Hello,

We equip grain, feed and fertilizer mills with packing lines, and we want a gantry bag palletizer to go at the end of them. Stacking 50 kg sacks by hand is wearing people out, and mills can no longer find the crew. We expect to place 60 machines a year.

The sacks are woven plastic, sewn shut, and up to 850 x 520 x 130 mm when lying flat. The sewing line hands them over standing upright, at 500 to 550 mm above the floor. The contents arrive lumpy and slumped to one end, yet the stack must be flat and bonded, with sacks turned from layer to layer. We need 600 sacks an hour while stacking, at least eight layers high, on wooden pallets 1,300 x 1,100 x 144 mm. The pallet support must be rated for 2,000 kg. A fork truck brings the empty pallet and takes the full one, always from the same side.

Everything from the sewing line's hand-over to the finished pallet must fit a floor area of 11.5 x 3.5 m, under beams at 3.4 m. The mill floors allow us 3.5 t for the machine without its load.

There is a three-phase supply of 380 V, 50 Hz, with about 10 kW available, and compressed air at 0.6 MPa on a G1/2 connection. The air sags to 0.3 MPa when other machines draw on it. The machine may slow down then, but it must not drop a sack. Nor may anything fall or drift when the power fails.

The halls are dusty, and the mills' own fitters do the repairs. Each site puts up its own fence, so please leave a place for its gate switch in the stop circuit.

Regards

## Design

**What 600 sacks an hour under a 3.4 m roof asks for**

600 an hour is one sack every 6 s. In that time a 50 kg sack must be laid down, flattened, picked up, carried, turned and released. The first big choice is which part moves vertically. A head with its own vertical axis needs about 1.2 m of travel for eight layers of 130 mm plus the pallet. Drawn up, its mast would stand that far above a trolley that is already at 2.84 m, so about 4 m in all. That breaks the roof limit and adds mass to the part that must move fastest. So the head stays at one height and the pallet sinks under it, layer by layer.

The price is that sacks must arrive high, on rollers whose tops lie at 1,900 mm. A belt has to climb there. At 25 degrees, 3,900 mm between drums covers 3.53 m of floor. At 15 degrees the same 1,650 mm rise would take 6.15 m, and the line would outgrow 11.5 m. A steeper belt asks more grip of slippery woven plastic, so I stay at 25 with a rough-top rubber belt. It stands 13 degrees askew in plan.

**From an upright sack to a flat one**

A feed belt, its face at 524 mm, takes the upright sacks. A paddle kicks the foot of each one sideways down a slide, so that it lies lengthwise on the climbing belt. The paddle's 1.5 kW worm gearmotor gives 365 Nm, or 570 N at its tip 0.64 m down; I expect a sack to drag with 350 N at most.

At the top, ten driven square rollers shake the contents level under an idling drum. The gap is 110 to 120 mm as the corners turn, so a 130 mm sack is squeezed by 10 to 20. The drum hangs on screws and can go 25 lower. Round rollers would carry the sack but not shake it.

The climbing belt holds two sacks at most. Slope and bed friction come to 2 x 490 x (0.42 + 0.36) = 764 N, or about 62 Nm at the drum. The belt's own drag brings that to about 70, against the gearmotor's 95 Nm.

**Picking up without suction**

Dusty woven fabric leaks, so suction cups are out. I lift from below. The table's 60 mm rollers stand 107.95 mm apart, which is 8.5 links of 08B chain, so one chain meshes with every sprocket. In each 48 mm gap lies a 30 mm comb bar with 9 mm on each side. The comb rises 150 mm and lifts the sack to 2,040. Twelve 14 mm tines then swing in between the bars, their tops at 2,012, and the comb sinks away. Comb and sack weigh 970 N. An 80 mm cylinder gives 3.0 kN at 0.6 MPa and still 1.5 kN at 0.3.

One 63 mm cylinder turns the left jaw and a crossed link turns the right. At 0.3 MPa it gives 935 N x 69 mm = 65 Nm. Half a sack's weight acts 70 mm inside its jaw's shaft and the hold-down 130 mm, so together the jaws need 490 x 0.07 + 240 x 0.13 = 66 Nm, which leaves nothing in hand. The cylinder must grow to 80 mm, for 1,508 N x 69 mm = 104 Nm; its mounting and the coil's room are to be worked out. Pilot check valves keep the jaws shut if the air fails. A guided 32 mm cylinder presses a rubber-faced plate on the sack to resist its sliding off lengthwise.

Opening, the tine tips dip to 1,970. Sacks already laid in the same layer reach 130 above the layer below, so a photocell holds that lower layer at 1,800. This leaves 40 mm of clearance. The sack falls about 210 mm. That stays open: if trials burst sacks or spoil the layer, the jaws must be redrawn to dip less, so that the stack can stand higher.

**The moving axes**

Bridge, trolley, gripper and sack come to about 249 kg. The 1.5 kW servo with a 10:1 reducer gives 730 N continuously and 2,200 N at peak; the ramps' 3.5 m/s² takes 870 N. To the farthest sack, 2.48 m away, a move at 1.5 m/s lasts 2.48/1.5 + 1.5/3.5 = 2.08 s. Two moves, opening, comb up, closing and comb down add up to just under 5.4 s. The head turns 90 degrees on the way.

The bridge is 2.3 m wide and would rack if pulled at one end, so a cross shaft drives a 30 mm toothed belt at each end. Its two 60 x 100 x 4 beams sag 0.4 mm under trolley, gripper and sack (603 N each over 2,240 mm). The trolley has a 0.75 kW servo and one belt.

The head hangs on a spindle in two tapered roller bearings. If the bridge ever brakes with its drive's full force, the sack puts 50 x 8.8 x 0.54 = 240 Nm on the 30 mm journal, 90 MPa. The gripper adds perhaps half as much again. A crash into the two end absorbers, at 5 kN each less the drive's push, brakes at (10,000 - 2,200)/249 = 31 m/s² and takes the journal to 90 x 1.5 x 31/8.8 = 480 MPa, beyond C45's yield. So the spindle is quenched and tempered 42CrMo4, which yields at about 550 in a 120 mm blank. It still has to be inspected after a crash.

**Lowering two tonnes level**

A scissor table for this load usually needs hydraulics, and I don't want oil beside feed. It also tilts when the first sack lands on a corner. Four 20B chains, one near each corner, run in the columns instead. Link chains join their two 60 mm shafts, so all four corners move together.

Load and platform weigh 22.6 kN, or on average 5.6 kN a chain against a breaking load of 95 kN. With the load on only two chains there is still a factor of 8; 16B would leave about 5. The 3 kW gearmotor with its brake lifts 33 kN. A layer sinks in 1.7 s at 78 mm/s. The platform's 50 x 100 x 5 edge beams take about 4.2 kNm each, 121 MPa in S235. Jack screws under the top sprockets level the platform and take up chain wear.

**Made sixty times a year**

Sixty machines don't justify casting patterns or press tools. Frame, stands and platform are sawn S235 tube with laser-cut plates, located in jigs and MIG welded. Hollow sections also keep the mass down. Welding distorts, so the rail pads are milled afterwards. The front rail lies against a milled shoulder, and the rear one is set parallel by running the bridge along it. Head plates are 6061 aluminium to save moving mass. Most shafts are bright bar, turned or ground to suit their bearings. Covers and cabinet are folded sheet. Motors, rails, belts, rolling bearings and cylinders are bought parts that a mill's fitter can reorder.

**Cables, assembly, service**

One drag chain serves the bridge and one the trolley. At the head, cable and hose coil 2.4 turns round the spindle, enough for its 270 degrees. The coil opens to a radius of 210 at most, and the 63 mm jaw cylinder keeps outside 225; the 80 mm one will come closer.

The frame comes first, then lift shafts, platform and chains, comb and table, bridge, trolley and the bench-built gripper. Shaper, climbing belt, feed and tipper are separate stands, set in place on site. The column covers' screws are reached from outside through the posts.

**Check against the brief**

- 600 sacks an hour: just under 5.4 s of motion in a 6 s cycle; to be tested with real sacks.
- Eight layers: met, nine fit: 515 + 144 + 8 x 130 = 1,699 mm under the ninth, of 1,800 allowed. The largest sacks lie three to a layer, so nine layers weigh 1,350 kg; height limits the load before strength does.
- 2,000 kg on the platform: met, 22.6 kN with the platform against 33 kN.
- Floor and height: met, about 10.2 x 3.1 m of 11.5 x 3.5, and 3.05 m under 3.4.
- Mass: met, planned at 2.7 t; adding up the pieces gives nearer 3.1 t, still under 3.5.
- Hand-over height: met, 524 mm, between 500 and 550.
- Pallet by fork truck: missed with ordinary 1,200 mm forks. The opening is 1,660 mm wide, but the pallet's front edge lies 620 behind the frame's face, so the truck needs forks or sleeves of about 1.8 m. It must be rated for the platform's full 2 t, which smaller sacks can come near, at 620 + 550 = 1,170 mm from the forks' heel, or it may tip. The deck never goes below 475 mm, so a hand pallet truck can't serve it. Whether the mills have a fork truck that meets all this must be asked.
- Power: to be tested. The motors add up to 10.15 kW at their shafts, over the limit once their losses are added, but they should not all pull fully together. The controller lets the platform rise only while belts and rollers stand still: 10.15 - 3 = 7.15 kW.
- Air at 0.3 MPa: missed by the jaws, which have nothing in hand at 63 mm and are to be tested at 80. The comb works. The hold-down's force halves and only just matches the ramps of 3.5 m/s², so a pressure switch, not in the model yet, must slow the axes then. The inlet is G1/2, as asked.
- Power failure: missed in part, by the jaws and the hold-down if the air is at 0.3 MPa just then. Spring brakes hold lift, bridge, trolley, head and tipper; the head's 100:1 reducer alone could let it drift. Check valves hold the jaws, the hold-down and the comb, which could otherwise sink by its 150 mm. The comb's solenoid valve vents both its lines when the current fails, so that its check valves shut. Friction alone is no sure hold for the climbing belt, so its gearmotor has a backstop. The feed belt has the same gearmotor, and a mill needs one spare for both.
- Flat, bonded stack: the head turns 270 degrees; flatness after the drop is to be tested. The largest sacks overhang the pallet, at 520 + 850 = 1,370 mm on 1,300; the buyer must say if that will do.
- Dust: rail wipers and sealed bearings; their life is to be tested. Grain and feed dust can explode, so the buyer must name the halls' zone, and motors and fan-cooled cabinet must be matched to it before release.
- Fence: the gate switch goes into the safety relay's circuit. The machine must not run before that.

One more weak spot remains. With its drive's full force the bridge would brake at 2,200/249 = 8.8 m/s², and the hold-down is good for about 7. The sack could shift on the tines. The trolley's 1,770 N on 123 kg could even brake at 14. So every ramp, the emergency stop's too, is set to 3.5 m/s² for bridge and trolley taken together, which is all that half the hold-down's force allows. Stopping from the bridge's 1.5 and the trolley's 1 m/s takes (1.5² + 1²)/(2 x 3.5) = 0.46 m, which the fence must allow for; at full force the bridge alone would take 130 mm. It lasts 0.52 s, so the safety relay is set to cut the drives' torque after 0.6 s. In a power failure the springs still stop the bridge within 210 mm, at 1.5²/(2 x 0.21) = 5.4 m/s², and the trolley's brake adds to that. With the air at 0.3 MPa the hold-down can be counted on for only 3.5, so the sack can shift; whether it stays on the tines then, and whether it stays put at 0.6 MPa, is to be tested. Since 5.4 exceeds 3.5, the gripper must also get stops at the sack's ends, which are still to be drawn.

**Sacks that can still slip or drop**

The 80 mm jaw cylinder, the pressure switch and the stops at the sack's ends aren't in the model that follows yet, and the machine can't be released without them.

design.py (build123d, millimetres) builds the pieces and their assembly, and ends with product, the parts list, where each made piece names the folder of its shop programs. Its other words: bodies: what moves as one, the first standing still; joins: how the copies of a body hold; joints: a tree, each at 0 in the pose drawn; stops: copies that meet at the end of a range; loops: pins that close a linkage; couples: gears, screws, belts and cables; cables: drawn only; order: each copy with the way it comes from, and how far; show: about six seconds of the product at work; stands: false if it is held, hung or bolted down; mounted: what a wall, door or bench holds; yearly: how many are made in a year; spec: the ratings, loads, sizes and flows of such a product; drives: what moves each axis; tools: tool points with their payload. Part 1 of 6:

FILE: design.py
"""Gantry bag palletizer with a descending pallet, its roller table, shaper, climbing belt and feed."""
from contextlib import contextmanager
from math import asin, atan2, cos, degrees, dist, pi, radians, sin, tan

from build123d import *
from build123d.topology import SkipClean


# x runs along the frame from its left end, y back from its front face, z up from the floor.

# ---- Frame
LENGTH, DEPTH, TOP = 4000, 2340, 2620
MIDDLE = DEPTH / 2
PLATE = 10                                  # feet, pads and caps
POST, POST_W, INNER_W = 100, 80, 60         # depth of the main posts; widths of the lift bay's outer and inner ones
BEAM_H, WALL = 120, 4
UNDER_TOP = TOP - BEAM_H
BAY, COLUMN_GAP = 2540, 300                 # the lift bay over its posts; the room between a column's two posts
COLUMN_X = (POST_W + COLUMN_GAP / 2, BAY - POST_W - COLUMN_GAP / 2)
OPENING_X = POST_W + COLUMN_GAP + INNER_W
RIGHT_X = LENGTH - POST / 2
SPAN = DEPTH - 2 * POST
SILL_TOP, SILL_H, LOW_RAIL_TOP = 130, 60, 430
SIDE_POST_Y, PANEL_POST_Y = 540, 900
COVER_T, COVER_FOOT, COVER_BULGE = 1.5, 55, 45
COVER_SCREWS_Z = (520, 1320, 2220)          # reached through the posts from outside
COVER_LUG_Z = 220                           # on the front left post, beside its cover
LOW_COVER_TOP, LOW_COVER_DEPTH = 362, 252
TAB_HOLES_Y = (30, 70)
RIVET_NUTS = {6: (9, 14), 8: (11, 17)}      # hole and length, for screws into tube walls
SENSOR_GAP = 2                              # half the inductive sensors' range
STOP_HOLE, BUFFER_H = 56, 30
CLINCH_NUTS = {5: (6.4, 8.7, 2), 6: (8.7, 11, 4)}       # hole, outside, height

# ---- Pallet lift: 20B chains on 15 teeth
LIFT_PITCH, LIFT_TEETH, LIFT_ROLLER, LIFT_CHAIN_W = 31.75, 15, 19, 36
LIFT_LINKS, LINK_LINKS = 66.5, 66           # pitches between the wheels of a lift chain, and of a link chain
LIFT_X = (BAY / 2 - LINK_LINKS * LIFT_PITCH / 2, BAY / 2 + LINK_LINKS * LIFT_PITCH / 2)
LIFT_R = LIFT_PITCH / 2 / sin(pi / LIFT_TEETH)
LIFT_SHAFT_Z, LIFT_SHAFT_D, LIFT_BEARING_H, LIFT_BEARING_BOLTS, PACKER_T = 240, 60, 70, 184, 15
LIFT_IDLER_Z = LIFT_SHAFT_Z + LIFT_LINKS * LIFT_PITCH
LIFT_CHAIN_Y, LIFT_BEARING_Y, LINK_CHAIN_Y, LIFT_MOTOR_Y = POST / 2, 140, 222, 1720
LIFT_KEYS_Y = (LIFT_CHAIN_Y + 16, LINK_CHAIN_Y + 16, DEPTH - LINK_CHAIN_Y + 16, DEPTH - LIFT_CHAIN_Y + 16)
LIFT_MOTOR_KEY, LIFT_FOOT_X, LIFT_FOOT_Y = 180, (-190, 190), (-125, 125)
LIFT_FOOT_BOLTS = [(x, y) for x in LIFT_FOOT_X for y in LIFT_FOOT_Y]
SHIM = 2                                    # under the gearmotor's feet, picked once it hangs free on its shaft
AXLE_D, AXLE_PLATE_T, AXLE_PLATE_Y, AXLE_PLATE_FOOT = 30, 20, 6, -60        # a top sprocket's axle lies in two plates, on a jack screw in each
AXLE_TRAVEL = (-10, 40)                     # down and up: it levels the platform, and takes up two links of the chain
ANCHOR_Z, ANCHOR_OUT, ANCHOR_HALF, ARM_Y = 910, 32, 24, POST + 4     # the attachment link, its bolts and the arm that they go into
ANCHOR_HOLES = (-LIFT_PITCH, 0, LIFT_PITCH)
DECK_Z, DECK_T, DECK_INSET, DECK_Y = 960, 4, 100, 200
JOIST, RIM_WALL = (50, 100, 3), 5           # the two beams bear 4.2 kN m each under a full pallet
JOISTS = 6
LIFT_RANGE = (-485, 760)                    # at its lowest the platform has squeezed the buffers, and stands on the stop blocks, clear of low covers and gearbox
GUIDE_ROLLER_D, GUIDE_ROLLERS_Z, GUIDE_PLATE_X, GUIDE_PLATE_FOOT = 52, (900, 1120), 400, 860
GUIDE_ROLLER_Y = POST + GUIDE_ROLLER_D / 2 + 0.3       # as set by the eccentric studs
FLAG, FLAG_X = 50, 117                      # the platform's switch flag
STACK_TOP = 1800
PALLET_X, PALLET_PLAY, PALLET_GUIDE_H = BAY / 2 + 30, (5, 2), 50            # two guides take the pallet's rear corners

# ---- Bridge: size 25 rails, 8M belts on 48 teeth
BRIDGE_X, X_LIMITS, X_RUN_OUT = 1530, (-810, 1790), 50      # the limit switches trip 20 past the pick, and 50 before the shock absorbers
X_RANGE = (X_LIMITS[0] - X_RUN_OUT, X_LIMITS[1] + X_RUN_OUT)
ABSORBER_D, ABSORBER_OUT, ABSORBER_BODY, ABSORBER_AT, ABSORBER_T = 33, 59, 130, 100, 20     # M33 x 1.5; its plate stands 100 behind the button
X_RAIL_FROM, X_RAIL_LENGTH, RAIL_SCREW_PITCH = 460, 3120, 60
X_RAIL_W, Y_RAIL_W, RAIL_SHOULDER = 23, 20, 3               # the pads' seats and shoulders are milled after welding
PAD_TOP = TOP + PLATE
BELT_W, BELT_T, BELT_PITCH = 30, 2.5, 8
X_TEETH, X_PULLEY_R, X_BELT_Y, X_IDLER_X, X_DRIVE_X = 48, 60.5, -25, 80, 3960
AXLE_H = 80                                 # pulley axes over their pads
X_AXIS_Z = PAD_TOP + AXLE_H
X_MOTOR_Y, X_MOTOR_END, CROSS_BEARING_BOLTS = 1950, -307, 105
CROSS_STEADY_Y = 200                        # a second pillow block keeps the front pulley square under its belt's pull, as the reducer does the rear one
X_FOOT_SCREWS = [(x, y) for x in (-40, 40) for y in (-72, 72)]
FORK_GAP, FORK_END, FORK_JACK = 44, 75, (95, 40)                            # the jack screw that tensions a belt
FORK_SCREWS = [(x, y) for x in (-35, 45) for y in (-40, 40)]
CARRIAGE, END_PLATE_T, END_PLATE_Y = 490, 15, (-45, 100)
X_BLOCK_TOP = PAD_TOP + 40
GAUGE = 185                                 # bridge beams and y rails, each side of the middle
BRIDGE_TUBE, BRIDGE_END = (60, 100, 4), 10
BRIDGE_FOOT = X_BLOCK_TOP + END_PLATE_T
BRIDGE_TOP = BRIDGE_FOOT + BRIDGE_TUBE[1]
X_BLOCK_AT, X_BLOCK_BODY = 120, 60          # the blocks stand this far each side of the middle, and their screws clear the beams
X_BLOCK_HOLES = [(x, y) for x in (-17.5, 17.5) for y in (-17.5, 17.5)]      # HGH25CA
FACE_SCREWS_X, SEAT_X = (-210, -105, 105, 210), 180
CLAMP_HOLES, CLAMP_GROOVE = [(x, y) for x in (-35, 35) for y in (-23, 23)], BELT_W + 1
CLAMP_T, CLAMP_GAPS, TOOTH_GAP = 12, 12, (5.5, 3.4)                         # gaps for the 8M teeth: count, width and depth
EYE_Y = 45

# ---- Trolley: size 20 rails, an 8M belt on 30 teeth
Y_RANGE, Y_RAIL_LENGTH, Y_BLOCK_AT = (-600, 600), 1560, 110     # the rails carry the blocks through the shock absorbers' stroke
Y_ABSORBER_D, Y_ABSORBER_STROKE, Y_ABSORBER_BUTTON, Y_ABSORBER_BODY = 20, 20, 16, 110       # M20 x 1.5
Y_ABSORBER_H, Y_ABSORBER_AT, Y_ABSORBER_W, Y_ABSORBER_T = 50, 85, 46, 12    # its plate; the button meets the trolley plate above the blocks' end caps
Y_TEETH, Y_PULLEY_R, Y_IDLER_Y, Y_DRIVE_Y = 30, 37.5, 130, 2250
Y_BLOCK_HOLES = [(x, y) for x in (-16, 16) for y in (-18, 18)]              # HGH20CA
Y_MOTOR_FACE, Y_MOTOR_END, Y_MOTOR_SCREWS = 38, 285, [(y, z) for y in (-25, 25) for z in (-25, 25)]
ALU_T = 12
TROLLEY_Z, TROLLEY_HALF = BRIDGE_TOP + PLATE + 30, 140
Y_AXIS_Z = BRIDGE_TOP + ALU_T + AXLE_H
PILLAR, PILLAR_D, BLIND_M10 = 125, 25, 22
TROLLEY_PILLARS = [(x, y) for x in (-110, 110) for y in (-110, 110)]
HANGER_TOP, HANGER_T = TROLLEY_Z - PILLAR, 15
DRAG_W, DRAG_H, DRAG_SCREWS = 100, 35, (-25, 25)
X_DRAG_Y, X_DRAG_Z, X_DRAG_R, X_DRAG_FIXED, X_DRAG_RUNS, X_TRAY_END = 2180, 2603, 175, 1770, 1420, 3300
Y_DRAG_X, Y_DRAG_Z, Y_DRAG_R, Y_DRAG_RUNS, Y_TRAY_END = -295, 2713, 150, 720, 1900
SHELF_SCREWS = [(-140, y) for y in (-35, 35)]

# ---- Turning unit
TURN_RANGE = (-90, 180)
FLANGE_Z, LOWER_CONE_Z, UPPER_CONE_Z, CONE_W = 2584, 2612, 2672, 17       # the lock nut stands clear above the housing's rim
HOUSING_TOP = HANGER_TOP - HANGER_T
HOUSING_SCREWS = [(x, y) for x in (-39, 39) for y in (-39, 39)]
TURN_FOOT_SCREWS = [(x, y) for x in (-58, 58) for y in (-25, 25)]
FLANGE_SCREWS = [(50 * cos(radians(a)), 50 * sin(radians(a))) for a in range(0, 360, 60)]   # six M10 on 100, pilot 63
TURN_KEY_Z, HOME_AT, DOG_H = 2750, (0, -100), 48

# ---- Gripper
HEAD_PILLARS = [(x, y) for x in (-150, 150) for y in (-150, 150)]
HEAD_Z = FLANGE_Z - 2 * ALU_T - PILLAR      # underside of the gripper plate
JAW_X, JAW_BEARING_H, JAW_BEARING_Y, JAW_BEARING_BOLTS = 200, 32, 310, 90      # KP005
JAW_Z, JAW_OPEN = HEAD_Z - JAW_BEARING_H, 60
JAW_ARM_Y, JAW_OUT, JAW_DROP, FINGER_BAR = 220, 62, 171, 40
ROLLER_PITCH, ROLLER_TEETH, ROLLER_PIN = 12.7, 14, 8.5      # 08B chain
PITCH = 8.5 * ROLLER_PITCH                  # rollers, comb bars and tines; 17 links to two rollers, so both runs of a chain mesh with every sprocket
TINES_Y = [(k - 2.5) * PITCH for k in range(6)]
TINE_D, TINE_Z, TINE_REACH, TINE_BEND = 14, 2005, 215, 35
TINE_TOP = JAW_Z - JAW_DROP + 6
LEVER, CRANK, CRANK_Y, CRANK_T = 80, 60, 365, 15
LEVER_PIN = (-JAW_X - LEVER * cos(radians(JAW_OPEN / 2)), JAW_Z - LEVER * sin(radians(JAW_OPEN / 2)))
LINK_SLOPE = degrees(asin(CRANK / JAW_X))
CRANK_TURNS = (90 - LINK_SLOPE - JAW_OPEN / 2, -90 - LINK_SLOPE + JAW_OPEN / 2)     # about y, from +x, with the jaws shut
CRANK_PINS = [(x + CRANK * cos(radians(a)), JAW_Z - CRANK * sin(radians(a))) for x, a in zip((-JAW_X, JAW_X), CRANK_TURNS)]
TRUNNION_Z, TRUNNION_HALF, SHOULDER, BUSH_D = 2510, 37.5, 16, 14
TRUNNION_Y, TRUNNION_SCREWS = TRUNNION_HALF + SHOULDER / 2, (-238, -167)
STEADY_W, STEADY_EDGE, STEADY_PLAY = 20, 14, 0.1        # a split bearing beside the jaw lever leads the cylinder's thrust back into its rear cheek
NIPPLE_D, NIPPLE_THREAD = 6, 5.5            # DIN 71412 A
VALVE_AT, VALVE_SCREWS = (0, -250), (-140, 140)
HOLDER_STROKE, HOLDER_BODY, HOLDER_LENGTH, HOLDER_RODS = 125, 162.5, 184.5, [(0, -39), (0, 39)]     # a guided cylinder, bore 32, holds the sack down
HOLDER_SCREWS, HOLDER_BASE_SCREWS = [(x, y) for x in (-16, 16) for y in (-48, 48)], [(x, y) for x in (-120, 120) for y in (-20, 20)]
HOLDER_PLATE, HOLDER_PLATE_SCREWS, HOLDER_RUBBER = (240, 480, 6), [(0, -20), (0, 20)], (80, 5)

# ---- Roller table and lifting comb: 08B chains on 14 teeth
PICK_X, ROLLER_Z, TABLE_TOP, TABLE_HALF = 3300, 1870, 1840, 410
TABLE_ROLLERS = [PICK_X + (k - 5.5) * PITCH for k in range(12)]
COMB_BARS = [PICK_X + (k - 5) * PITCH for k in range(11)]
SIDE_T, SPROCKET_IN, SPROCKET_T = 6, 22, 7
ROLLER_R = ROLLER_PITCH / 2 / sin(pi / ROLLER_TEETH)
TABLE_MOTOR_X = TABLE_ROLLERS[-1] - 104 * ROLLER_PITCH
GUARD_SCREW = (24, 18)                      # the chain guards' screws, from a roller's axis
TABLE_GUARDED, SHAPER_GUARDED = (3, 7, 11), (0, 4, 8)                       # the rollers that have one
END_STOP_X = TABLE_ROLLERS[0] - 50
SACK_EYE = (PICK_X - 370 - END_STOP_X, 62)
END_STOP_SCREWS = [(74, 17), (246, 17)]
SUBFRAME_Z, SUBFRAME_X, SMALL = 1500, (2650, 3860), 60
COMB_Z, COMB_TUBE, COMB_HALF, COMB_TOP, COMB_BEND, COMB_STROKE = 1562, 40, 340, 1890, 90, 150
COMB_BAR, COMB_CROSS_X, GUIDE_X = (30, 2.5), (-200, 200), (-450, 450)
CYLINDER_SCREWS = [(x, y) for x in (-36, 36) for y in (-36, 36)]        # ISO 15552, bore 80
CYLINDER_L8, CYLINDER_WH, STOP_TUBE = 128, 46, 50                           # the standard's body and rod shoulder; a stop tube steadies the long rod
CYLINDER_LENGTH, ROD_EXTENSION = CYLINDER_L8 + COMB_STROKE + STOP_TUBE, COMB_Z + COMB_TUBE - SUBFRAME_Z + ALU_T - CYLINDER_WH
CYLINDER_CAP, CYLINDER_BARREL, CYLINDER_PORT = 95, 86, 85                   # across; the faces of the ports' check valves, from the axis
BUSH_SCREWS = [(x, y) for x in (-18, 18) for y in (-18, 18)]                # LMK25
LUG_SCREWS, PAD_EARTH = [(x, z) for x in (-35, 35) for z in (-86, -110)], (-75, -80)    # the roller gearmotors' slotted foot

# ---- Shaper
SHAPER_X, SHAPER_HALF, LEG, SHAPER_BEAM_H = (4050, 5180), 490, 80, 160
SQUARE_ROLLERS = [4055 + k * PITCH for k in range(10)]
SHAPER_MOTOR_X, MID_RAIL_Z = SQUARE_ROLLERS[0] + 84 * ROLLER_PITCH, 1080
SQUARE_HALF = 439                           # half a square roller's tube
GUARD_Z, GUARD_POSTS_X = 2030, (4115, 4665, 4945, 5160)
DRUM_X, DRUM_Z, PRESS_D, STAND_W, STAND_TOP, STAND_SLOT = 4630, 2170, 299, 280, 2535, 89      # the drum squeezes a 130 sack by 10 to 20, and sets 25 lower
HEAVY_D, PRESS_ROD = 35, 370                # the shafts of press drum and paddle; the drum's adjusting screws
TAKE_UP_POCKET, TAKE_UP_TOP = (49, 65), 78  # UCT207: the nut's pocket and the frame's end, from the axis
CAP_SCREWS = (-90, 90)
GUIDE_HALF, SIDE_GUIDE_X, STUD_Z, STUD_LENGTH, STUD_THREAD = 320, (3950, 4800), 1990, 280, 150
GUIDE_T, GUIDE_H, GUIDE_FLARE = 5, 160, (350, 135)      # the flare begins outside the chute, and takes the sack off the skewed belt

# ---- Climbing belt, feed belt and tipper
HEAD_DRUM, SKEW, SLOPE, INCLINE = (5405, 1187, 1930), 13, 25, 3900
WEB, FEED_WEB, BOARD_T, BOARD_TOP, BOARD_END = 350, 250, 3, 215, 90     # half the room between the sides
DRUM_D, DRUM_GAP, BELT_GAP, SHAFT_D, CONVEYOR_T = 159, 40, 50, 25, 4    # drum and belt end this far from each side
DRUM_AXLE_D, LAGGING, CROWN = 40, 5, (1.6, 150)         # the shaft where the discs are welded on; rubber; each end's taper, on the diameter and along
SHELL_D = DRUM_D - 2 * LAGGING
TAKE_UP, TAKE_UP_TAB = (-15, 50), 62        # a tail drum's travel in and out; its jack's tab, from its axis
CHUTE_FLOOR, CHUTE_END = [(-60, 62), (-235, -17)], 5060     # from the head drum down to an apron, which ends at the first square roller
FLANGE_BOLTS, PADDLE_BOLTS = 99, 130        # FYTB 25 and 35
MOTOR_BLOCK, MOTOR_KEY, ARM_AT, ARM_SCREWS = 40, 64, (145, -50), (-40, 40)     # the drum gearmotors' torque arm
BRACKETS_U, BRACKET_LEAN, STUDS_W = (620, 1460, 2260), -13, (110, 175)
CHEEK_SCREWS = [(-60, 165), (0, 165)]
TALL_LEG, SHORT_LEG = (790, 1665), (3020, 640)      # distance from the head drum in plan, and height
FEED_AT, FEED, FEED_Z, FEED_LEGS_X = (4075, 210), 2510, 440, (700, 2220)
FEED_BOARD_X = 610
TIPPER_AT, TIPPER_HALF, TIPPER_TOP, PADDLE_AT = (FEED_AT[0], 0), (320, 330), 1350, (235, 1200)
PADDLE_SCREWS, PADDLE_FACE_SCREWS, PADDLE_T, TIPPER_RAIL_Z = (-250, -85, 85, 250), (-170, 0, 170), 6, 1060
TIPPER_SWING, TIPPER_BLOCK, TIPPER_KEY, TIPPER_ARM, TIPPER_STOPS_Y = 50, 50, 73, (200, -60), (-200, 200)
VANE, VANE_TURN = 100, 70                   # on the shaft's end; it comes over a switch 10 degrees before each end of the swing
TIPPER_SWITCHES = [(VANE * cos(radians(a)), -VANE * sin(radians(a))) for a in (VANE_TURN, VANE_TURN + TIPPER_SWING)]
BOX_SCREWS_Z = (975, 1325)
SLIDE_X, SLIDE_LENGTH, SLIDE_SLOPE = -280, 250, 38      # from the feed belt down to the climbing belt

# ---- Cabinet
CABINET_X, CABINET_Y, CABINET_W, CABINET_D, CABINET_H = 3500, 1850, 780, 390, 1720
SHEET, RETURN, END_T = 2, 40, 3
CABINET_SCREWS = [(-350, 50), (300, 50), (-350, 330)]
BACK_SCREWS = [(x, z) for x in (-363, 363) for z in (110, 610, 1110, 1610)]
GEAR_Y = 40                                 # face of the mounting plate
DIN_RAILS_Z, DUCTS_Z, DIN_SCREWS, DUCT_SCREWS = (1480, 430, 330), (1330, 960, 520), (-315, 315), (-280, 280)
SERVO_DRIVES = [(x, 1150) for x in (-270, -170, -70)]
INVERTERS = [(x, 740) for x in (-270, -170, -70, 30, 130)]
LIFT_INVERTER, RESISTOR = (90, 1150), (260, 1150)
DRIVE_EARS = 100                            # the drives' fixing holes, above and below their middle
SCREEN_AT, STOP_AT, ISOLATOR_AT, LOCK_AT, HINGES_Z = (0, 1200), (-200, 1200), (220, 1450), (320, 860), (250, 1400)
FAN_AT, VENT_AT, OUTLET_AT, AIR_UNIT_AT = (240, 220), (240, 1560), (290, 1340), (200, 620)
ENTRY_AT, GROMMET_HOLE, CLINCH_HOLE = (0, 160), 80, CLINCH_NUTS[5][0]
ENTRY_LANES = [(21 * x, 21 * y) for y in (-1, 0, 1) for x in (-1, 0, 1)]
OUTLET_LANES = [(13 * y, 13 * z) for z in (-1.5, -0.5, 0.5, 1.5) for y in (-2, -1, 0, 1, 2)]
FLOOR_EARTH, DOOR_EARTH = (-280, 200), (-280, 700)
DOOR_Y = CABINET_D + 22
DRIVES = {"Servo drive": (75, 175), "Inverter": (72, 130), "Tipper inverter": (72, 130), "Lift inverter": (140, 165)}       # width, depth
DEVICES = {**dict.fromkeys(("Breaker", "Control breaker", "Branch breaker", "Lift breaker"), (54, 85, 78, 3)), "DC breaker": (18, 85, 78, 1), "Contactor": (45, 80, 95, 3),
           "Power supply": (63, 125, 120, 4), "Safety relay": (45, 100, 120, 6), "PLC": (200, 100, 85, 12), "Terminal strip": (540, 60, 52, 18)}      # width, height, depth, poles

# ---- What it handles
PALLET, SACK, STOCK_AT = (1300, 1100, 144), (850, 520, 130), (2900, -1525)

UP, DOWN, LEFT, RIGHT, FRONT, BACK = (0, 0, 1), (0, 0, -1), (-1, 0, 0), (1, 0, 0), (0, -1, 0), (0, 1, 0)
CUT = Mode.SUBTRACT
THREAD_PITCH = {5: 0.8, 6: 1.0, 8: 1.25, 10: 1.5, 12: 1.75, 16: 2.0}


# ======================================================================== features
# A feature runs along an axis from a to b; its section lies on (y, z) for X, (x, z) for Y and (x, y) for Z.

def across(axis, a, b):
    return {"X": Plane.YZ.offset(min(a, b)), "Y": Plane.XZ.offset(-max(a, b)), "Z": Plane.XY.offset(min(a, b))}[axis]


def block(x0, x1, y0, y1, z0, z1, mode=Mode.ADD):
    with Locations((min(x0, x1), min(y0, y1), min(z0, z1))):
        Box(abs(x1 - x0), abs(y1 - y0), abs(z1 - z0), align=Align.MIN, mode=mode)


def rounds(axis, d, a, b, *centres, mode=Mode.ADD):
    with BuildSketch(across(axis, a, b)) as section:
        with Locations(*(centres or [(0, 0)])):
            Circle(d / 2)
    extrude(section.sketch, abs(b - a), mode=mode)


def holes(axis, d, a, b, *centres):
    rounds(axis, d, a, b, *centres, mode=CUT)


def slots(axis, d, run, a, b, *centres, turn=0):
    with BuildSketch(across(axis, a, b)) as section:
        with Locations(*centres):
            SlotCenterToCenter(run, d, rotation=turn)
    extrude(section.sketch, abs(b - a), mode=CUT)


def slab(axis, a, b, u0, u1, v0, v1, r=3, mode=Mode.ADD):
    """A rectangle with round corners."""
    with BuildSketch(across(axis, a, b)) as section:
        with Locations(((u0 + u1) / 2, (v0 + v1) / 2)):
            RectangleRounded(u1 - u0, v1 - v0, r) if r else Rectangle(u1 - u0, v1 - v0)
    extrude(section.sketch, abs(b - a), mode=mode)


def outline(axis, a, b, *corners, mode=Mode.ADD):
    """A polygon of corners (u, v), or (u, v, radius)."""
    plane = across(axis, a, b)
    with BuildSketch(plane) as section:
        Polygon(*[c[:2] for c in corners], align=None)
        for u, v, r in (c for c in corners if len(c) == 3):
            fillet(section.vertices().sort_by_distance((u, v, 0))[0], r)
    extrude(section.sketch, abs(b - a), dir=plane.z_dir, mode=mode)


def lever(axis, a, b, hub, end, length):
    """Two rounds, hub and end across, joined by their tangents."""
    lean = asin((hub - end) / 2 / length)
    s, c = sin(lean), cos(lean)
    rounds(axis, hub, a, b)
    rounds(axis, end, a, b, (length, 0))
    outline(axis, a, b, (hub / 2 * s, -hub / 2 * c), (length + end / 2 * s, -end / 2 * c), (length + end / 2 * s, end / 2 * c), (hub / 2 * s, hub / 2 * c))


def tube(axis, w, h, wall, a, b):
    """Hollow section, its corners rounded by 1.5 walls."""
    slab(axis, a, b, -w / 2, w / 2, -h / 2, h / 2, 1.5 * wall)
    slab(axis, a, b, wall - w / 2, w / 2 - wall, wall - h / 2, h / 2 - wall, 0.5 * wall, CUT)


def folded(axis, a, b, t, *line, r=None):
    """Sheet t thick that lies to the left of a line of corners, bent to an inner radius of r, or of t."""
    r = r or t
    ways = [(Vector(q) - Vector(p)).normalized() for p, q in zip(line, line[1:])]
    near, far = [], []
    for p, before, after in zip(line, ways[:1] + ways, ways + ways[-1:]):
        step = Vector(-before.Y - after.Y, before.X + after.X) * (t / (1 + before.dot(after)))
        turn = round(before.cross(after).Z, 6)
        radii = ((), ()) if turn == 0 else ((r + t,), (r,)) if turn > 0 else ((r,), (r + t,))
        near.append((*p, *radii[0]))
        far.append((p[0] + step.X, p[1] + step.Y, *radii[1]))
    outline(axis, a, b, *near, *far[::-1])


def turned(*profile, place=Location(), mode=Mode.ADD):
    """A profile of (diameter, z) revolved about z."""
    with BuildSketch(Plane.XZ) as section:
        Polygon(*[(d / 2, z) for d, z in profile], align=None)
    add(Solid.revolve(section.sketch.face(), 360, Axis.Z).moved(place), mode=mode)


def facing(point, way):
    return Plane(point, z_dir=way).location


def tapped(size, depth, point, way):
    """A blind thread into the face that looks along way, with its core hole and the drill's point."""
    core, deep = size - THREAD_PITCH[size], depth + 3 * THREAD_PITCH[size]
    turned((0, 0), (size, 0), (size, -depth), (core, -depth), (core, -deep), (0, -deep - 0.3 * core), place=facing(point, way), mode=CUT)


KEYS = {20: (6, 6, 3.5), 25: (8, 7, 4), 35: (10, 8, 5), 60: (18, 11, 7)}    # DIN 6885 by shaft: width, height, depth in the shaft
KEY_LENGTH = {20: 40, 25: 32, 35: 100, 60: 50}


def chamfered_bar(d, start, end):
    """Along y, with a lead-in at each end."""
    turned((0, start), (d - 2, start), (d, start + 1), (d, end - 1), (d - 2, end), (0, end), place=Rot(-90, 0, 0))


def keyways(d, *places, length=None):
    """Closed keyways on the +x side of a shaft along y."""
    width, _, depth = KEYS[d]
    slots("X", width, (length or KEY_LENGTH[d]) - width, d / 2 - depth, d / 2, *[(y, 0) for y in places])


def hub_bore(d, a, b, screw, at, keyed=True):
    """A bore along y, with its keyway toward +x and a set screw's thread toward +z."""
    width, height, depth = KEYS[d]
    holes("Y", d, a, b)
    if keyed:
        block(0, d / 2 - depth + height + 0.2, a, b, -width / 2, width / 2, CUT)
    holes("Z", screw, 0, 70, (0, at))


# ======================================================================== pieces that the works makes
# ---- Frame

def make_foot():
    with BuildPart() as p:
        outline("Z", 0, PLATE, (-50, -125, 6), (50, -125, 6), (50, -50, 6), (115, -50, 6), (115, 50, 6), (-50, 50, 6))
        holes("Z", 18, 0, PLATE, (0, -95))      # M16 anchor, outside the frame where a drill stands over it
    return p.part


def lift_post(width, foot, top):
    with BuildPart() as p:
        tube("Z", width, POST, WALL, foot, top)
        holes("X", 6.6, 0, width / 2, *[(0, z) for z in COVER_SCREWS_Z])
        holes("X", 12, -width / 2, 0, *[(0, z) for z in COVER_SCREWS_Z])        # the screw and its key pass this wall
    return p.part


def plain_tube(axis, w, h, wall, length):
    with BuildPart() as p:
        tube(axis, w, h, wall, 0, length)
    return p.part


def flat(axis, t, u0, u1, v0, v1):
    with BuildPart() as p:
        slab(axis, 0, t, u0, u1, v0, v1, 2)
    return p.part


def make_left_post():
    return lift_post(POST_W, PLATE, TOP)


def make_middle_post():
    return lift_post(POST_W, PLATE, UNDER_TOP)


def make_inner_post():
    return lift_post(INNER_W, SILL_TOP, UNDER_TOP)


def make_right_post():
    return plain_tube("Z", POST, POST, WALL, TOP - PLATE)


def make_top_beam():
    return plain_tube("X", POST, BEAM_H, WALL, LENGTH - POST_W - POST)


def make_sill():
    return plain_tube("X", POST, SILL_H, WALL, BAY - 2 * POST_W)


def make_low_rail():
    return plain_tube("X", POST, BEAM_H, WALL, LENGTH - BAY - POST)


def make_cross_tie():
    return plain_tube("Y", POST_W, BEAM_H, WALL, SPAN)


def make_side_post():
    return plain_tube("Z", LEG, LEG, 3, UNDER_TOP - TABLE_TOP + BEAM_H)


PANEL_H = TABLE_TOP - 2 * BEAM_H - LOW_RAIL_TOP


def make_panel_post():
    return plain_tube("Z", LEG, LEG, 3, PANEL_H)


def make_side_panel():
    return flat("X", SHEET, 0, PANEL_POST_Y - LEG / 2 - POST, 0, PANEL_H)


def make_cable_duct():
    return plain_tube("Z", 100, 60, 2, 740)


def make_long_bearer():
    with BuildPart() as p:
        tube("X", POST_W, BEAM_H, WALL, -CABINET_W / 2, RIGHT_X - POST_W / 2 - CABINET_X)
        holes("Z", RIVET_NUTS[8][0], 0, BEAM_H / 2, *[(x, y - POST_W / 2) for x, y in CABINET_SCREWS[:2]])
    return p.part


def make_short_bearer():
    with BuildPart() as p:
        tube("Y", POST_W, BEAM_H, WALL, POST_W, CABINET_D)
        holes("Z", RIVET_NUTS[8][0], 0, BEAM_H / 2, (0, CABINET_SCREWS[2][1]))
    return p.part


def make_stop_block():
    with BuildPart() as p:
        block(-20, 20, -20, 20, 0, STOP_HOLE + 20)
        holes("X", 8, -20, 20, (0, STOP_HOLE))
    return p.part


def make_absorber_plate():
    with BuildPart() as p:
        slab("X", 0, ABSORBER_T, -42, 42, 0, STOP_HOLE + 27, 2)
        holes("X", ABSORBER_D + 0.5, 0, ABSORBER_T, (0, STOP_HOLE))
    return p.part


def make_limit_tab():
    with BuildPart() as p:
        slab("Y", 0, 6, -40, 40, 0, 45, 2)
        slots("Y", 12.5, 40, 0, 6, (0, 25))     # sets where the switch trips
    return p.part


def threaded_tab(size):
    with BuildPart() as p:
        slab("X", -5, 5, -20, 20, 0, 45, 2)
        holes("X", size, -5, 5, (0, 25))
    return p.part


def make_jack_tab():
    return threaded_tab(10)


def make_switch_tab():
    return threaded_tab(12)     # M12 x 1, for a barrel sensor


# ---- Covers

def make_column_cover():
    half, knee = COLUMN_GAP / 2, -8
    with BuildPart() as p:
        folded("Z", COVER_FOOT, UNDER_TOP - 3, COVER_T, (-half, 65), (-half, knee), (-half + COVER_BULGE + knee, -COVER_BULGE),
               (half - COVER_BULGE - knee, -COVER_BULGE), (half, knee), (half, 65), r=2 * COVER_T)
        block(-half, half, -0.5, 65, COVER_FOOT, SILL_TOP + 8, CUT)      # it laps over the sill
        holes("X", CLINCH_NUTS[6][0], -half, half, *[(POST / 2, z) for z in COVER_SCREWS_Z])
    return p.part


LOW_COVER_HALF = BAY / 2 - OPENING_X - 1


def make_low_cover():
    with BuildPart() as p:
        folded("X", -LOW_COVER_HALF, LOW_COVER_HALF, COVER_T, (LOW_COVER_DEPTH, LOW_COVER_TOP - 22), (LOW_COVER_DEPTH, LOW_COVER_TOP),
               (-15, LOW_COVER_TOP), (-15, SILL_TOP + 17), (0, SILL_TOP + 2), r=2 * COVER_T)
        holes("Z", 7, LOW_COVER_TOP - 5, LOW_COVER_TOP, *[(s * (LOW_COVER_HALF - 24), y) for s in (-1, 1) for y in TAB_HOLES_Y])
    return p.part


def make_cover_tab():
    with BuildPart() as p:
        slab("Z", -6, 0, 0, 40, -40, 40, 2)
        holes("Z", 6, -6, 0, *[(25, y - POST / 2) for y in TAB_HOLES_Y])
    return p.part


def make_cover_lug():
    with BuildPart() as p:
        block(-20, 0, -12, 0, 0, 70)
    return p.part


def make_chain_guide():
    with BuildPart() as p:
        folded("X", -150, 150, 3, (50, 0), (LOW_COVER_DEPTH - 4, 0), (LOW_COVER_DEPTH - 4, 200))
    return p.part


def make_switch_plate():
    with BuildPart() as p:
        slab("Y", -3, 0, 20, 215, -235, 235)
        slots("Y", 12.5, 40, -3, 0, (FLAG_X, -20), turn=90)       # sets where the upper limit trips
    return p.part


def make_switch_flag():
    return plain_tube("Z", FLAG, FLAG, 3, 80)


# ---- Lift

def make_bearing_pad():
    with BuildPart() as p:
        slab("Z", -20, 0, -200, 200, -40, 40)
        holes("Z", 16, -20, 0, (-LIFT_BEARING_BOLTS / 2, 0), (LIFT_BEARING_BOLTS / 2, 0))
    return p.part


def make_packer():
    with BuildPart() as p:
        slab("Z", 0, PACKER_T, -122, 122, -35, 35)
        holes("Z", 18, 0, PACKER_T, (-LIFT_BEARING_BOLTS / 2, 0), (LIFT_BEARING_BOLTS / 2, 0))
    return p.part


def make_gearbox_pad():
    with BuildPart() as p:
        slab("Z", 0, 20 - SHIM, -32, 32, -165, 165)
        holes("Z", 16, 0, 20 - SHIM, *[(0, y) for y in LIFT_FOOT_Y])
    return p.part


def axle_slot():
    """The slot for a top sprocket's axle, and the thread of the jack screw under it."""
    low, high = AXLE_TRAVEL
    slots("Y", AXLE_D + 0.5, high - low, -AXLE_PLATE_T / 2, AXLE_PLATE_T / 2, (0, (low + high) / 2), turn=90)
    holes("Z", 12, AXLE_PLATE_FOOT, low)


def make_sprocket_plate():
    knee, foot = round(UNDER_TOP - LIFT_IDLER_Z) - 4, AXLE_PLATE_FOOT
    with BuildPart() as p:
        outline("Y", -AXLE_PLATE_T / 2, AXLE_PLATE_T / 2, (-220, foot, 3), (50, foot, 3), (50, knee + 63, 3), (-138, knee + 63, 3), (-138, knee, 10), (-220, knee, 3))
        axle_slot()
    return p.part


def make_axle_plate():
    with BuildPart() as p:
        slab("Y", -AXLE_PLATE_T / 2, AXLE_PLATE_T / 2, -50, 50, AXLE_PLATE_FOOT, UNDER_TOP - LIFT_IDLER_Z)
        axle_slot()
    return p.part


AXLE_LENGTH, AXLE_WASHER_T = POST + AXLE_PLATE_T - AXLE_PLATE_Y - 1, 6      # 1 short, so its screws draw the plates onto the sprocket's sleeve


def make_sprocket_axle():
    """11.3 kN between plates 94 apart: 90 MPa."""
    with BuildPart() as p:
        turned((0, 0), (AXLE_D - 2, 0), (AXLE_D, 1), (AXLE_D, AXLE_LENGTH - 1), (AXLE_D - 2, AXLE_LENGTH), (0, AXLE_LENGTH))
        tapped(10, BLIND_M10, (0, 0, 0), DOWN)
        tapped(10, BLIND_M10, (0, 0, AXLE_LENGTH), UP)
    return p.part


def make_axle_washer():
    return ring(11, 50, AXLE_WASHER_T)


def make_lift_shaft():
    with BuildPart() as p:
        chamfered_bar(LIFT_SHAFT_D, 34, DEPTH - 2)
        keyways(LIFT_SHAFT_D, *LIFT_KEYS_Y)
        keyways(LIFT_SHAFT_D, LIFT_MOTOR_Y, length=LIFT_MOTOR_KEY)
    return p.part


def make_platform_beam():
    return plain_tube("X", *JOIST[:2], RIM_WALL, BAY - 2 * DECK_INSET)


def make_platform_joist():
    return plain_tube("Y", *JOIST, DEPTH - 2 * DECK_Y - 2 * JOIST[0])


def make_deck_plate():
    return flat("Z", DECK_T, 0, BAY / 2 - DECK_INSET - 6, DECK_Y + 6, DEPTH - DECK_Y - 6)


def make_pallet_guide():
    with BuildPart() as p:
        folded("Z", -PALLET_GUIDE_H / 2, PALLET_GUIDE_H / 2, 5, (-120, 0), (0, 0), (0, -250), (50, -400))
    return p.part


def make_chain_arm():
    with BuildPart() as p:
        slab("X", -10, 10, ARM_Y, DECK_Y, -46, 46, 2)
        for z in ANCHOR_HOLES:
            tapped(10, 25, (0, ARM_Y, z), FRONT)
    return p.part


def make_anchor_spacer():
    first = LIFT_CHAIN_Y + ANCHOR_HALF
    with BuildPart() as p:
        block(-12.5, 12.5, first, ARM_Y, -46, 46)
        holes("Y", 11, first, ARM_Y, *[(0, z) for z in ANCHOR_HOLES])
    return p.part


def make_guide_plate():
    high = GUIDE_ROLLERS_Z[1]
    with BuildPart() as p:
        outline("X", -6, 6, (POST + 3, GUIDE_PLATE_FOOT, 5), (DECK_Y, GUIDE_PLATE_FOOT), (DECK_Y, DECK_Z), (150, high + 30, 10), (POST + 3, high + 30, 10))
        holes("X", 16.5, -6, 6, *[(GUIDE_ROLLER_Y, z) for z in GUIDE_ROLLERS_Z])
    return p.part


# ---- Bridge

def rail_screws(length):
    return range(RAIL_SCREW_PITCH // 2, length, RAIL_SCREW_PITCH)


def rail_pad(width, length, size, rail_width=None):
    """With a rail's width, it has a shoulder that the rail is pressed against."""
    with BuildPart() as p:
        block(0, length, -width / 2, width / 2, 0, PLATE)
        if rail_width:
            block(0, length, rail_width / 2, width / 2, PLATE, PLATE + RAIL_SHOULDER)
        holes("Z", size, 0, PLATE, *[(x, 0) for x in rail_screws(length)])
    return p.part


def make_x_datum_pad():
    return rail_pad(40, X_RAIL_LENGTH // 2, 6, X_RAIL_W)        # in two lengths, for the mill's table


def make_x_rail_pad():
    return rail_pad(40, X_RAIL_LENGTH // 2, 6)


def make_y_rail_pad():
    return rail_pad(30, Y_RAIL_LENGTH, 5, Y_RAIL_W)


def make_y_absorber_plate():
    half = Y_ABSORBER_W / 2
    with BuildPart() as p:
        slab("Y", 0, Y_ABSORBER_T, -half, half, 0, Y_ABSORBER_H + half, 2)
        holes("Y", Y_ABSORBER_D + 0.5, 0, Y_ABSORBER_T, (0, Y_ABSORBER_H))
    return p.part


def make_x_idler_pad():
    with BuildPart() as p:
        slab("Z", -PLATE / 2, PLATE / 2, -92, 112, -80, POST)
        holes("Z", 8, -PLATE / 2, PLATE / 2, *[(x, X_BELT_Y + y) for x, y in FORK_SCREWS])
    return p.part


def make_y_idler_pad():
    with BuildPart() as p:
        slab("Z", 0, ALU_T, -80, 112, -65, 65)
        holes("Z", 8, 0, ALU_T, *FORK_SCREWS)
    return p.part


def make_fork_base():
    with BuildPart() as p:
        slab("Z", 0, 8, -65, FORK_END, -54, 54)
        slots("Z", 9, 16, 0, 8, *FORK_SCREWS)       # the belt's take-up
    return p.part


def make_fork_lug():
    return flat("X", PLATE, -10, 10, 8, 38)


def make_fork_cheek():
    with BuildPart() as p:
        outline("Y", -3, 3, (-62, 8), (72, 8), (72, AXLE_H + 55, 8), (-62, AXLE_H + 55, 50))
        holes("Y", 12.5, -3, 3, (0, AXLE_H))
    return p.part


def make_post_cap():
    with BuildPart() as p:
        slab("Z", 0, PLATE, -75, 75, -POST / 2, POST / 2)
        holes("Z", 10, 0, PLATE, (-CROSS_BEARING_BOLTS / 2, 0), (CROSS_BEARING_BOLTS / 2, 0))
    return p.part


def make_reducer_pad():
    with BuildPart() as p:
        slab("Z", 0, PLATE, -60, 60, -90, 90)
        holes("Z", 8, 0, PLATE, *X_FOOT_SCREWS)
    return p.part


X_KEYS_Y = (X_BELT_Y + 8, X_MOTOR_Y, DEPTH - X_BELT_Y - 8)


def make_cross_shaft():
    with BuildPart() as p:
        chamfered_bar(SHAFT_D, X_BELT_Y - 18, DEPTH - X_BELT_Y + 18)
        keyways(SHAFT_D, *X_KEYS_Y)
    return p.part


def make_end_plate():
    with BuildPart() as p:
        slab("Z", 0, END_PLATE_T, -CARRIAGE / 2, CARRIAGE / 2, *END_PLATE_Y)
        holes("Z", 6.6, 0, END_PLATE_T, *[(s * X_BLOCK_AT + x, POST / 2 + y) for s in (-1, 1) for x, y in X_BLOCK_HOLES])
        for x in FACE_SCREWS_X:
            tapped(8, 15, (x, END_PLATE_Y[0], END_PLATE_T / 2), FRONT)
    return p.part


BELT_Z = X_AXIS_Z + X_PULLEY_R              # the toothed side of the upper run
SEAT_TOP = BELT_Z + BELT_T - CLAMP_T


def make_face_plate():
    half, inner, foot, seat = CARRIAGE / 2, SEAT_X - 65, X_BLOCK_TOP - 15, SEAT_TOP - ALU_T
    with BuildPart() as p:
        outline("Y", -8, 0, (-half, foot, 4), (half, foot, 4), (half, seat), (inner, seat), (inner, BELT_Z), (-inner, BELT_Z), (-inner, seat), (-half, seat))
        holes("Y", 9, -8, 0, *[(x, X_BLOCK_TOP + END_PLATE_T / 2) for x in FACE_SCREWS_X])
    return p.part


def make_belt_seat():
    with BuildPart() as p:
        slab("Z", -ALU_T, 0, -64, 64, -48, 33)
        holes("Z", 6, -ALU_T, 0, *CLAMP_HOLES)
    return p.part


CLAMP_HALF = CLAMP_GAPS * BELT_PITCH / 2


def make_belt_clamp():
    """Shut on a flat face, it holds the belt by its teeth."""
    width, depth = TOOTH_GAP
    with BuildPart() as p:
        slab("Z", 0, CLAMP_T, -CLAMP_HALF, CLAMP_HALF, -31, 31)
        block(-CLAMP_HALF, CLAMP_HALF, -CLAMP_GROOVE / 2, CLAMP_GROOVE / 2, 0, BELT_T, CUT)
        slots("Z", width, CLAMP_GROOVE, 0, BELT_T + depth, *[((k + 0.5) * BELT_PITCH - CLAMP_HALF, 0) for k in range(CLAMP_GAPS)], turn=90)
        holes("Z", 6.6, 0, CLAMP_T, *CLAMP_HOLES)
    return p.part


def make_clamp_lid():
    with BuildPart() as p:
        slab("Z", 0, 6, -CLAMP_HALF, CLAMP_HALF, -31, 31)
        holes("Z", 7, 0, 6, *CLAMP_HOLES)
    return p.part


def make_bridge_beam():
    with BuildPart() as p:
        tube("Y", *BRIDGE_TUBE, BRIDGE_END - MIDDLE, MIDDLE - BRIDGE_END)
        holes("Z", 11, 0, BRIDGE_TUBE[1] / 2, (0, EYE_Y - MIDDLE), (0, MIDDLE - EYE_Y))
    return p.part


def make_bridge_tie():
    return plain_tube("X", 60, 40, 3, 2 * GAUGE - BRIDGE_TUBE[0])


def make_motor_plate():
    with BuildPart() as p:
        slab("X", -PLATE, 0, -55, 55, BRIDGE_TOP - Y_AXIS_Z, 52, 4)
        holes("X", 50.3, -PLATE, 0)
        holes("X", 6.6, -PLATE, 0, *Y_MOTOR_SCREWS)
    return p.part


def drag_tray(left, right, height, start, end):
    """A trough along x; the chain's fixed end is screwed down at the origin."""
    with BuildPart() as p:
        folded("X", start, end, 3, (left, height), (left, -3), (right, -3), (right, height))
        holes("Z", 6.6, -3, 0, *[(0, y) for y in DRAG_SCREWS])
    return p.part


def make_x_chain_tray():
    return drag_tray(-60, DEPTH - POST - X_DRAG_Y, 32, -X_DRAG_RUNS - 20, X_TRAY_END - X_DRAG_FIXED)


def make_y_chain_tray():
    return drag_tray(GAUGE + BRIDGE_TUBE[0] / 2 + Y_DRAG_X, 105, 57, BRIDGE_END + 4 - MIDDLE, Y_TRAY_END - MIDDLE)


def make_tray_end():
    with BuildPart() as p:
        outline("Y", -4, 0, (-115, -8, 4), (78, -8), (78, 60), (-85, 60, 4), (-85, 185, 10), (-115, 185, 10))
    return p.part


def chain_shelf(height, reach, screwed):
    """Carries a drag chain's moving end: a foot toward +x, and a shelf toward -x with the chain's middle at reach."""
    with BuildPart() as p:
        folded("Y", -55, 55, 3, (-reach - 55, height - 3), (-3, height - 3), (-3, 0), (48, 0))
        holes("Z", 6.6, height - 3, height, *([(-reach + x, 0) for x in DRAG_SCREWS] if screwed else [(-reach, y) for y in DRAG_SCREWS]))
        if screwed:
            holes("Z", 6.6, 0, 3, *[(30, y) for _, y in SHELF_SCREWS])
    return p.part


X_SHELF_X, X_SHELF_REACH, Y_SHELF_X = -GAUGE - 22, 35, SHELF_SCREWS[0][0] - 30


def make_x_chain_shelf():
    return chain_shelf(X_DRAG_Z + 2 * X_DRAG_R - BRIDGE_TOP, X_SHELF_REACH, False)


def make_y_chain_shelf():
    return chain_shelf(Y_DRAG_Z + 2 * Y_DRAG_R - TROLLEY_Z - ALU_T, Y_SHELF_X - Y_DRAG_X, True)


# ---- Trolley and turning unit

def make_trolley_plate():
    with BuildPart() as p:
        slab("Z", 0, ALU_T, -GAUGE - 30, GAUGE + 70, -TROLLEY_HALF, TROLLEY_HALF, 8)
        holes("Z", 5.5, 0, ALU_T, *[(s * GAUGE + x, t * Y_BLOCK_AT + y) for s in (-1, 1) for t in (-1, 1) for x, y in Y_BLOCK_HOLES])
        holes("Z", 11, 0, ALU_T, *TROLLEY_PILLARS)
        holes("Z", 6, 0, ALU_T, *[(y, x) for x, y in CLAMP_HOLES], *SHELF_SCREWS)
    return p.part


def make_pillar():
    with BuildPart() as p:
        turned((0, 0), (PILLAR_D - 1, 0), (PILLAR_D, 0.5), (PILLAR_D, PILLAR - 0.5), (PILLAR_D - 1, PILLAR), (0, PILLAR))
        tapped(10, BLIND_M10, (0, 0, 0), DOWN)
        tapped(10, BLIND_M10, (0, 0, PILLAR), UP)
    return p.part


def make_hanger_plate():
    with BuildPart() as p:
        slab("Z", -HANGER_T, 0, -130, 130, -TROLLEY_HALF, TROLLEY_HALF, 12)
        holes("Z", 70.3, -HANGER_T, 0)
        holes("Z", 11, -HANGER_T, 0, *TROLLEY_PILLARS)
        holes("Z", 8, -HANGER_T, 0, *HOUSING_SCREWS)
        holes("Z", 6, -HANGER_T, 0, *TURN_FOOT_SCREWS)
        holes("Z", 12, -HANGER_T, 0, HOME_AT)       # M12 x 1, home switch
    return p.part


# (diameter, z) from the gripper's face; the seats take 32006 tapered roller bearings and a 40 x 55 seal
CONES = (LOWER_CONE_Z - FLANGE_Z, UPPER_CONE_Z - FLANGE_Z)
HOUSING_H = HOUSING_TOP - FLANGE_Z
HOUSING_OUTSIDE = [(78, 18), (80, 19), (80, HOUSING_H - 12), (130, HOUSING_H - 12), (130, HOUSING_H), (70, HOUSING_H), (70, HOUSING_H + 3), (68, HOUSING_H + 4)]
CUP_SEAT, CONE_SEAT = 54.96, 30.02          # P7 and m5; the upper cone slides, for the nut to set the play
HOUSING_INSIDE = [(57, HOUSING_H + 4), (CUP_SEAT, HOUSING_H + 3), (CUP_SEAT, CONES[1]), (48, CONES[1]), (48, CONES[0] + CONE_W), (CUP_SEAT, CONES[0] + CONE_W),
                  (CUP_SEAT, 19), (57, 18)]
SPINDLE_THREAD = (CONES[1] + CONE_W - 3, CONES[1] + CONE_W + 11)    # M30 x 1.5; it runs out under the cone
SPINDLE_OUTSIDE = [(61, -4), (63, -3), (63, 0), (120, 0), (120, 14), (40, 14), (40, CONES[0] - 1), (38, CONES[0]), (CONE_SEAT, CONES[0]),
                   (CONE_SEAT, CONES[0] + CONE_W + 1), (29.98, CONES[0] + CONE_W + 2), (29.98, SPINDLE_THREAD[1] - 1), (28, SPINDLE_THREAD[1]), (20, SPINDLE_THREAD[1]), (20, 199), (18, 200)]

def make_spindle_housing():
    with BuildPart() as p:
        turned(*HOUSING_OUTSIDE, *HOUSING_INSIDE)
        holes("Z", 9, HOUSING_H - 12, HOUSING_H, *HOUSING_SCREWS)
    return p.part


def make_spindle():
    width, _, depth = KEYS[20]
    with BuildPart() as p:
        turned((0, -4), *SPINDLE_OUTSIDE, (0, 200))
        holes("Z", 10, 0, 14, *FLANGE_SCREWS)
        slots("X", width, KEY_LENGTH[20] - width, 10 - depth, 10, (0, TURN_KEY_Z - FLANGE_Z), turn=90)
    return p.part


# ---- Gripper

def make_head_plate():
    with BuildPart() as p:
        slab("Z", -ALU_T, 0, -185, 185, -185, 185, 20)
        holes("Z", 63.3, -ALU_T, 0)
        holes("Z", 11, -ALU_T, 0, *FLANGE_SCREWS, *HEAD_PILLARS)
        holes("Z", 10, -ALU_T, 0, HOME_AT)
    return p.part


def make_home_dog():
    with BuildPart() as p:
        rounds("Z", 20, 0, DOG_H)
        holes("Z", 12, 0, DOG_H)
    return p.part


def make_gripper_plate():
    with BuildPart() as p:
        slab("Z", 0, ALU_T, -260, 260, -345, 345, 10)
        slab("Z", 0, ALU_T, -275, -202, -24, 28, 5, CUT)      # for the jaw lever
        slab("Z", 0, ALU_T, -100, 100, -110, 110, 30, CUT)    # the way to the flange screws
        holes("Z", 11, 0, ALU_T, *HEAD_PILLARS)
        holes("Z", 8, 0, ALU_T, *[(s * JAW_X + b * JAW_BEARING_BOLTS / 2, t * JAW_BEARING_Y) for s in (-1, 1) for t in (-1, 1) for b in (-1, 1)])
        holes("Z", 9, 0, ALU_T, *[(x, s * TRUNNION_Y) for x in TRUNNION_SCREWS for s in (-1, 1)])
        holes("Z", 6, 0, ALU_T, *[(VALVE_AT[0] + x, VALVE_AT[1]) for x in VALVE_SCREWS])
        holes("Z", 8, 0, ALU_T, *HOLDER_BASE_SCREWS)
    return p.part


def make_holder_base():
    with BuildPart() as p:
        slab("Z", 0, ALU_T, -135, 135, -62, 62, 8)
        holes("Z", 22, 0, ALU_T, *HOLDER_RODS)
        holes("Z", 9, 0, ALU_T, *HOLDER_SCREWS, *HOLDER_BASE_SCREWS)
    return p.part


def make_holder_plate():
    width, length, t = HOLDER_PLATE
    with BuildPart() as p:
        slab("Z", -t, 0, -width / 2, width / 2, -length / 2, length / 2, 20)
        holes("Z", 9, -t, 0, *HOLDER_PLATE_SCREWS)
    return p.part


def make_cylinder_cheek():
    x, z, half = LEVER_PIN[0], TRUNNION_Z - HEAD_Z - ALU_T, CRANK_T / 2
    with BuildPart() as p:
        outline("Y", -half, half, (-255, 0), (-150, 0), (-150, 30, 10), (x + 15, z + 20, 20), (x - 20, z + 20, 18), (x - 20, z - 15, 18))
        holes("Y", BUSH_D, -half, half, (x, z))
        for screw in TRUNNION_SCREWS:
            tapped(8, 16, (screw, 0, 0), DOWN)
    return p.part


def make_steady_half():
    """Two make the bearing: the lower one takes the grease nipple, and the gripper plate closes the upper one's hole."""
    screws_x = [JAW_X + x for x in TRUNNION_SCREWS]
    with BuildPart() as p:
        block(screws_x[0] - STEADY_EDGE, screws_x[1] + STEADY_EDGE, -STEADY_W / 2, STEADY_W / 2, 0, JAW_BEARING_H)
        holes("Y", SHAFT_D + STEADY_PLAY, -STEADY_W / 2, STEADY_W / 2)      # D9 on the shaft that the pillow blocks take
        holes("Z", 9, 0, JAW_BEARING_H, *[(x, 0) for x in screws_x])
        holes("Z", NIPPLE_D, 0, JAW_BEARING_H)
    return p.part


def make_jaw_shaft():
    with BuildPart() as p:
        chamfered_bar(SHAFT_D, -JAW_BEARING_Y - 22, CRANK_Y + CRANK_T / 2)
        holes("Z", 8, -SHAFT_D / 2, SHAFT_D / 2, (0, CRANK_Y))
    return p.part


def make_jaw_arm():
    with BuildPart() as p:
        outline("Y", -5, 5, (-13, 7), (-JAW_OUT - 15, -106, 40), (-JAW_OUT - 15, -JAW_DROP), (-JAW_OUT + 15, -JAW_DROP), (-JAW_OUT + 15, -114, 10), (13, -7))
        rounds("Y", 48, -5, 5)
        holes("Y", SHAFT_D + 0.2, -5, 5)
    return p.part


def make_jaw_lever():
    with BuildPart() as p:
        lever("Y", 0, CRANK_T, 48, 26, LEVER)
        holes("Y", SHAFT_D + 0.2, 0, CRANK_T)
        holes("Y", 10, 0, CRANK_T, (LEVER, 0))
    return p.part
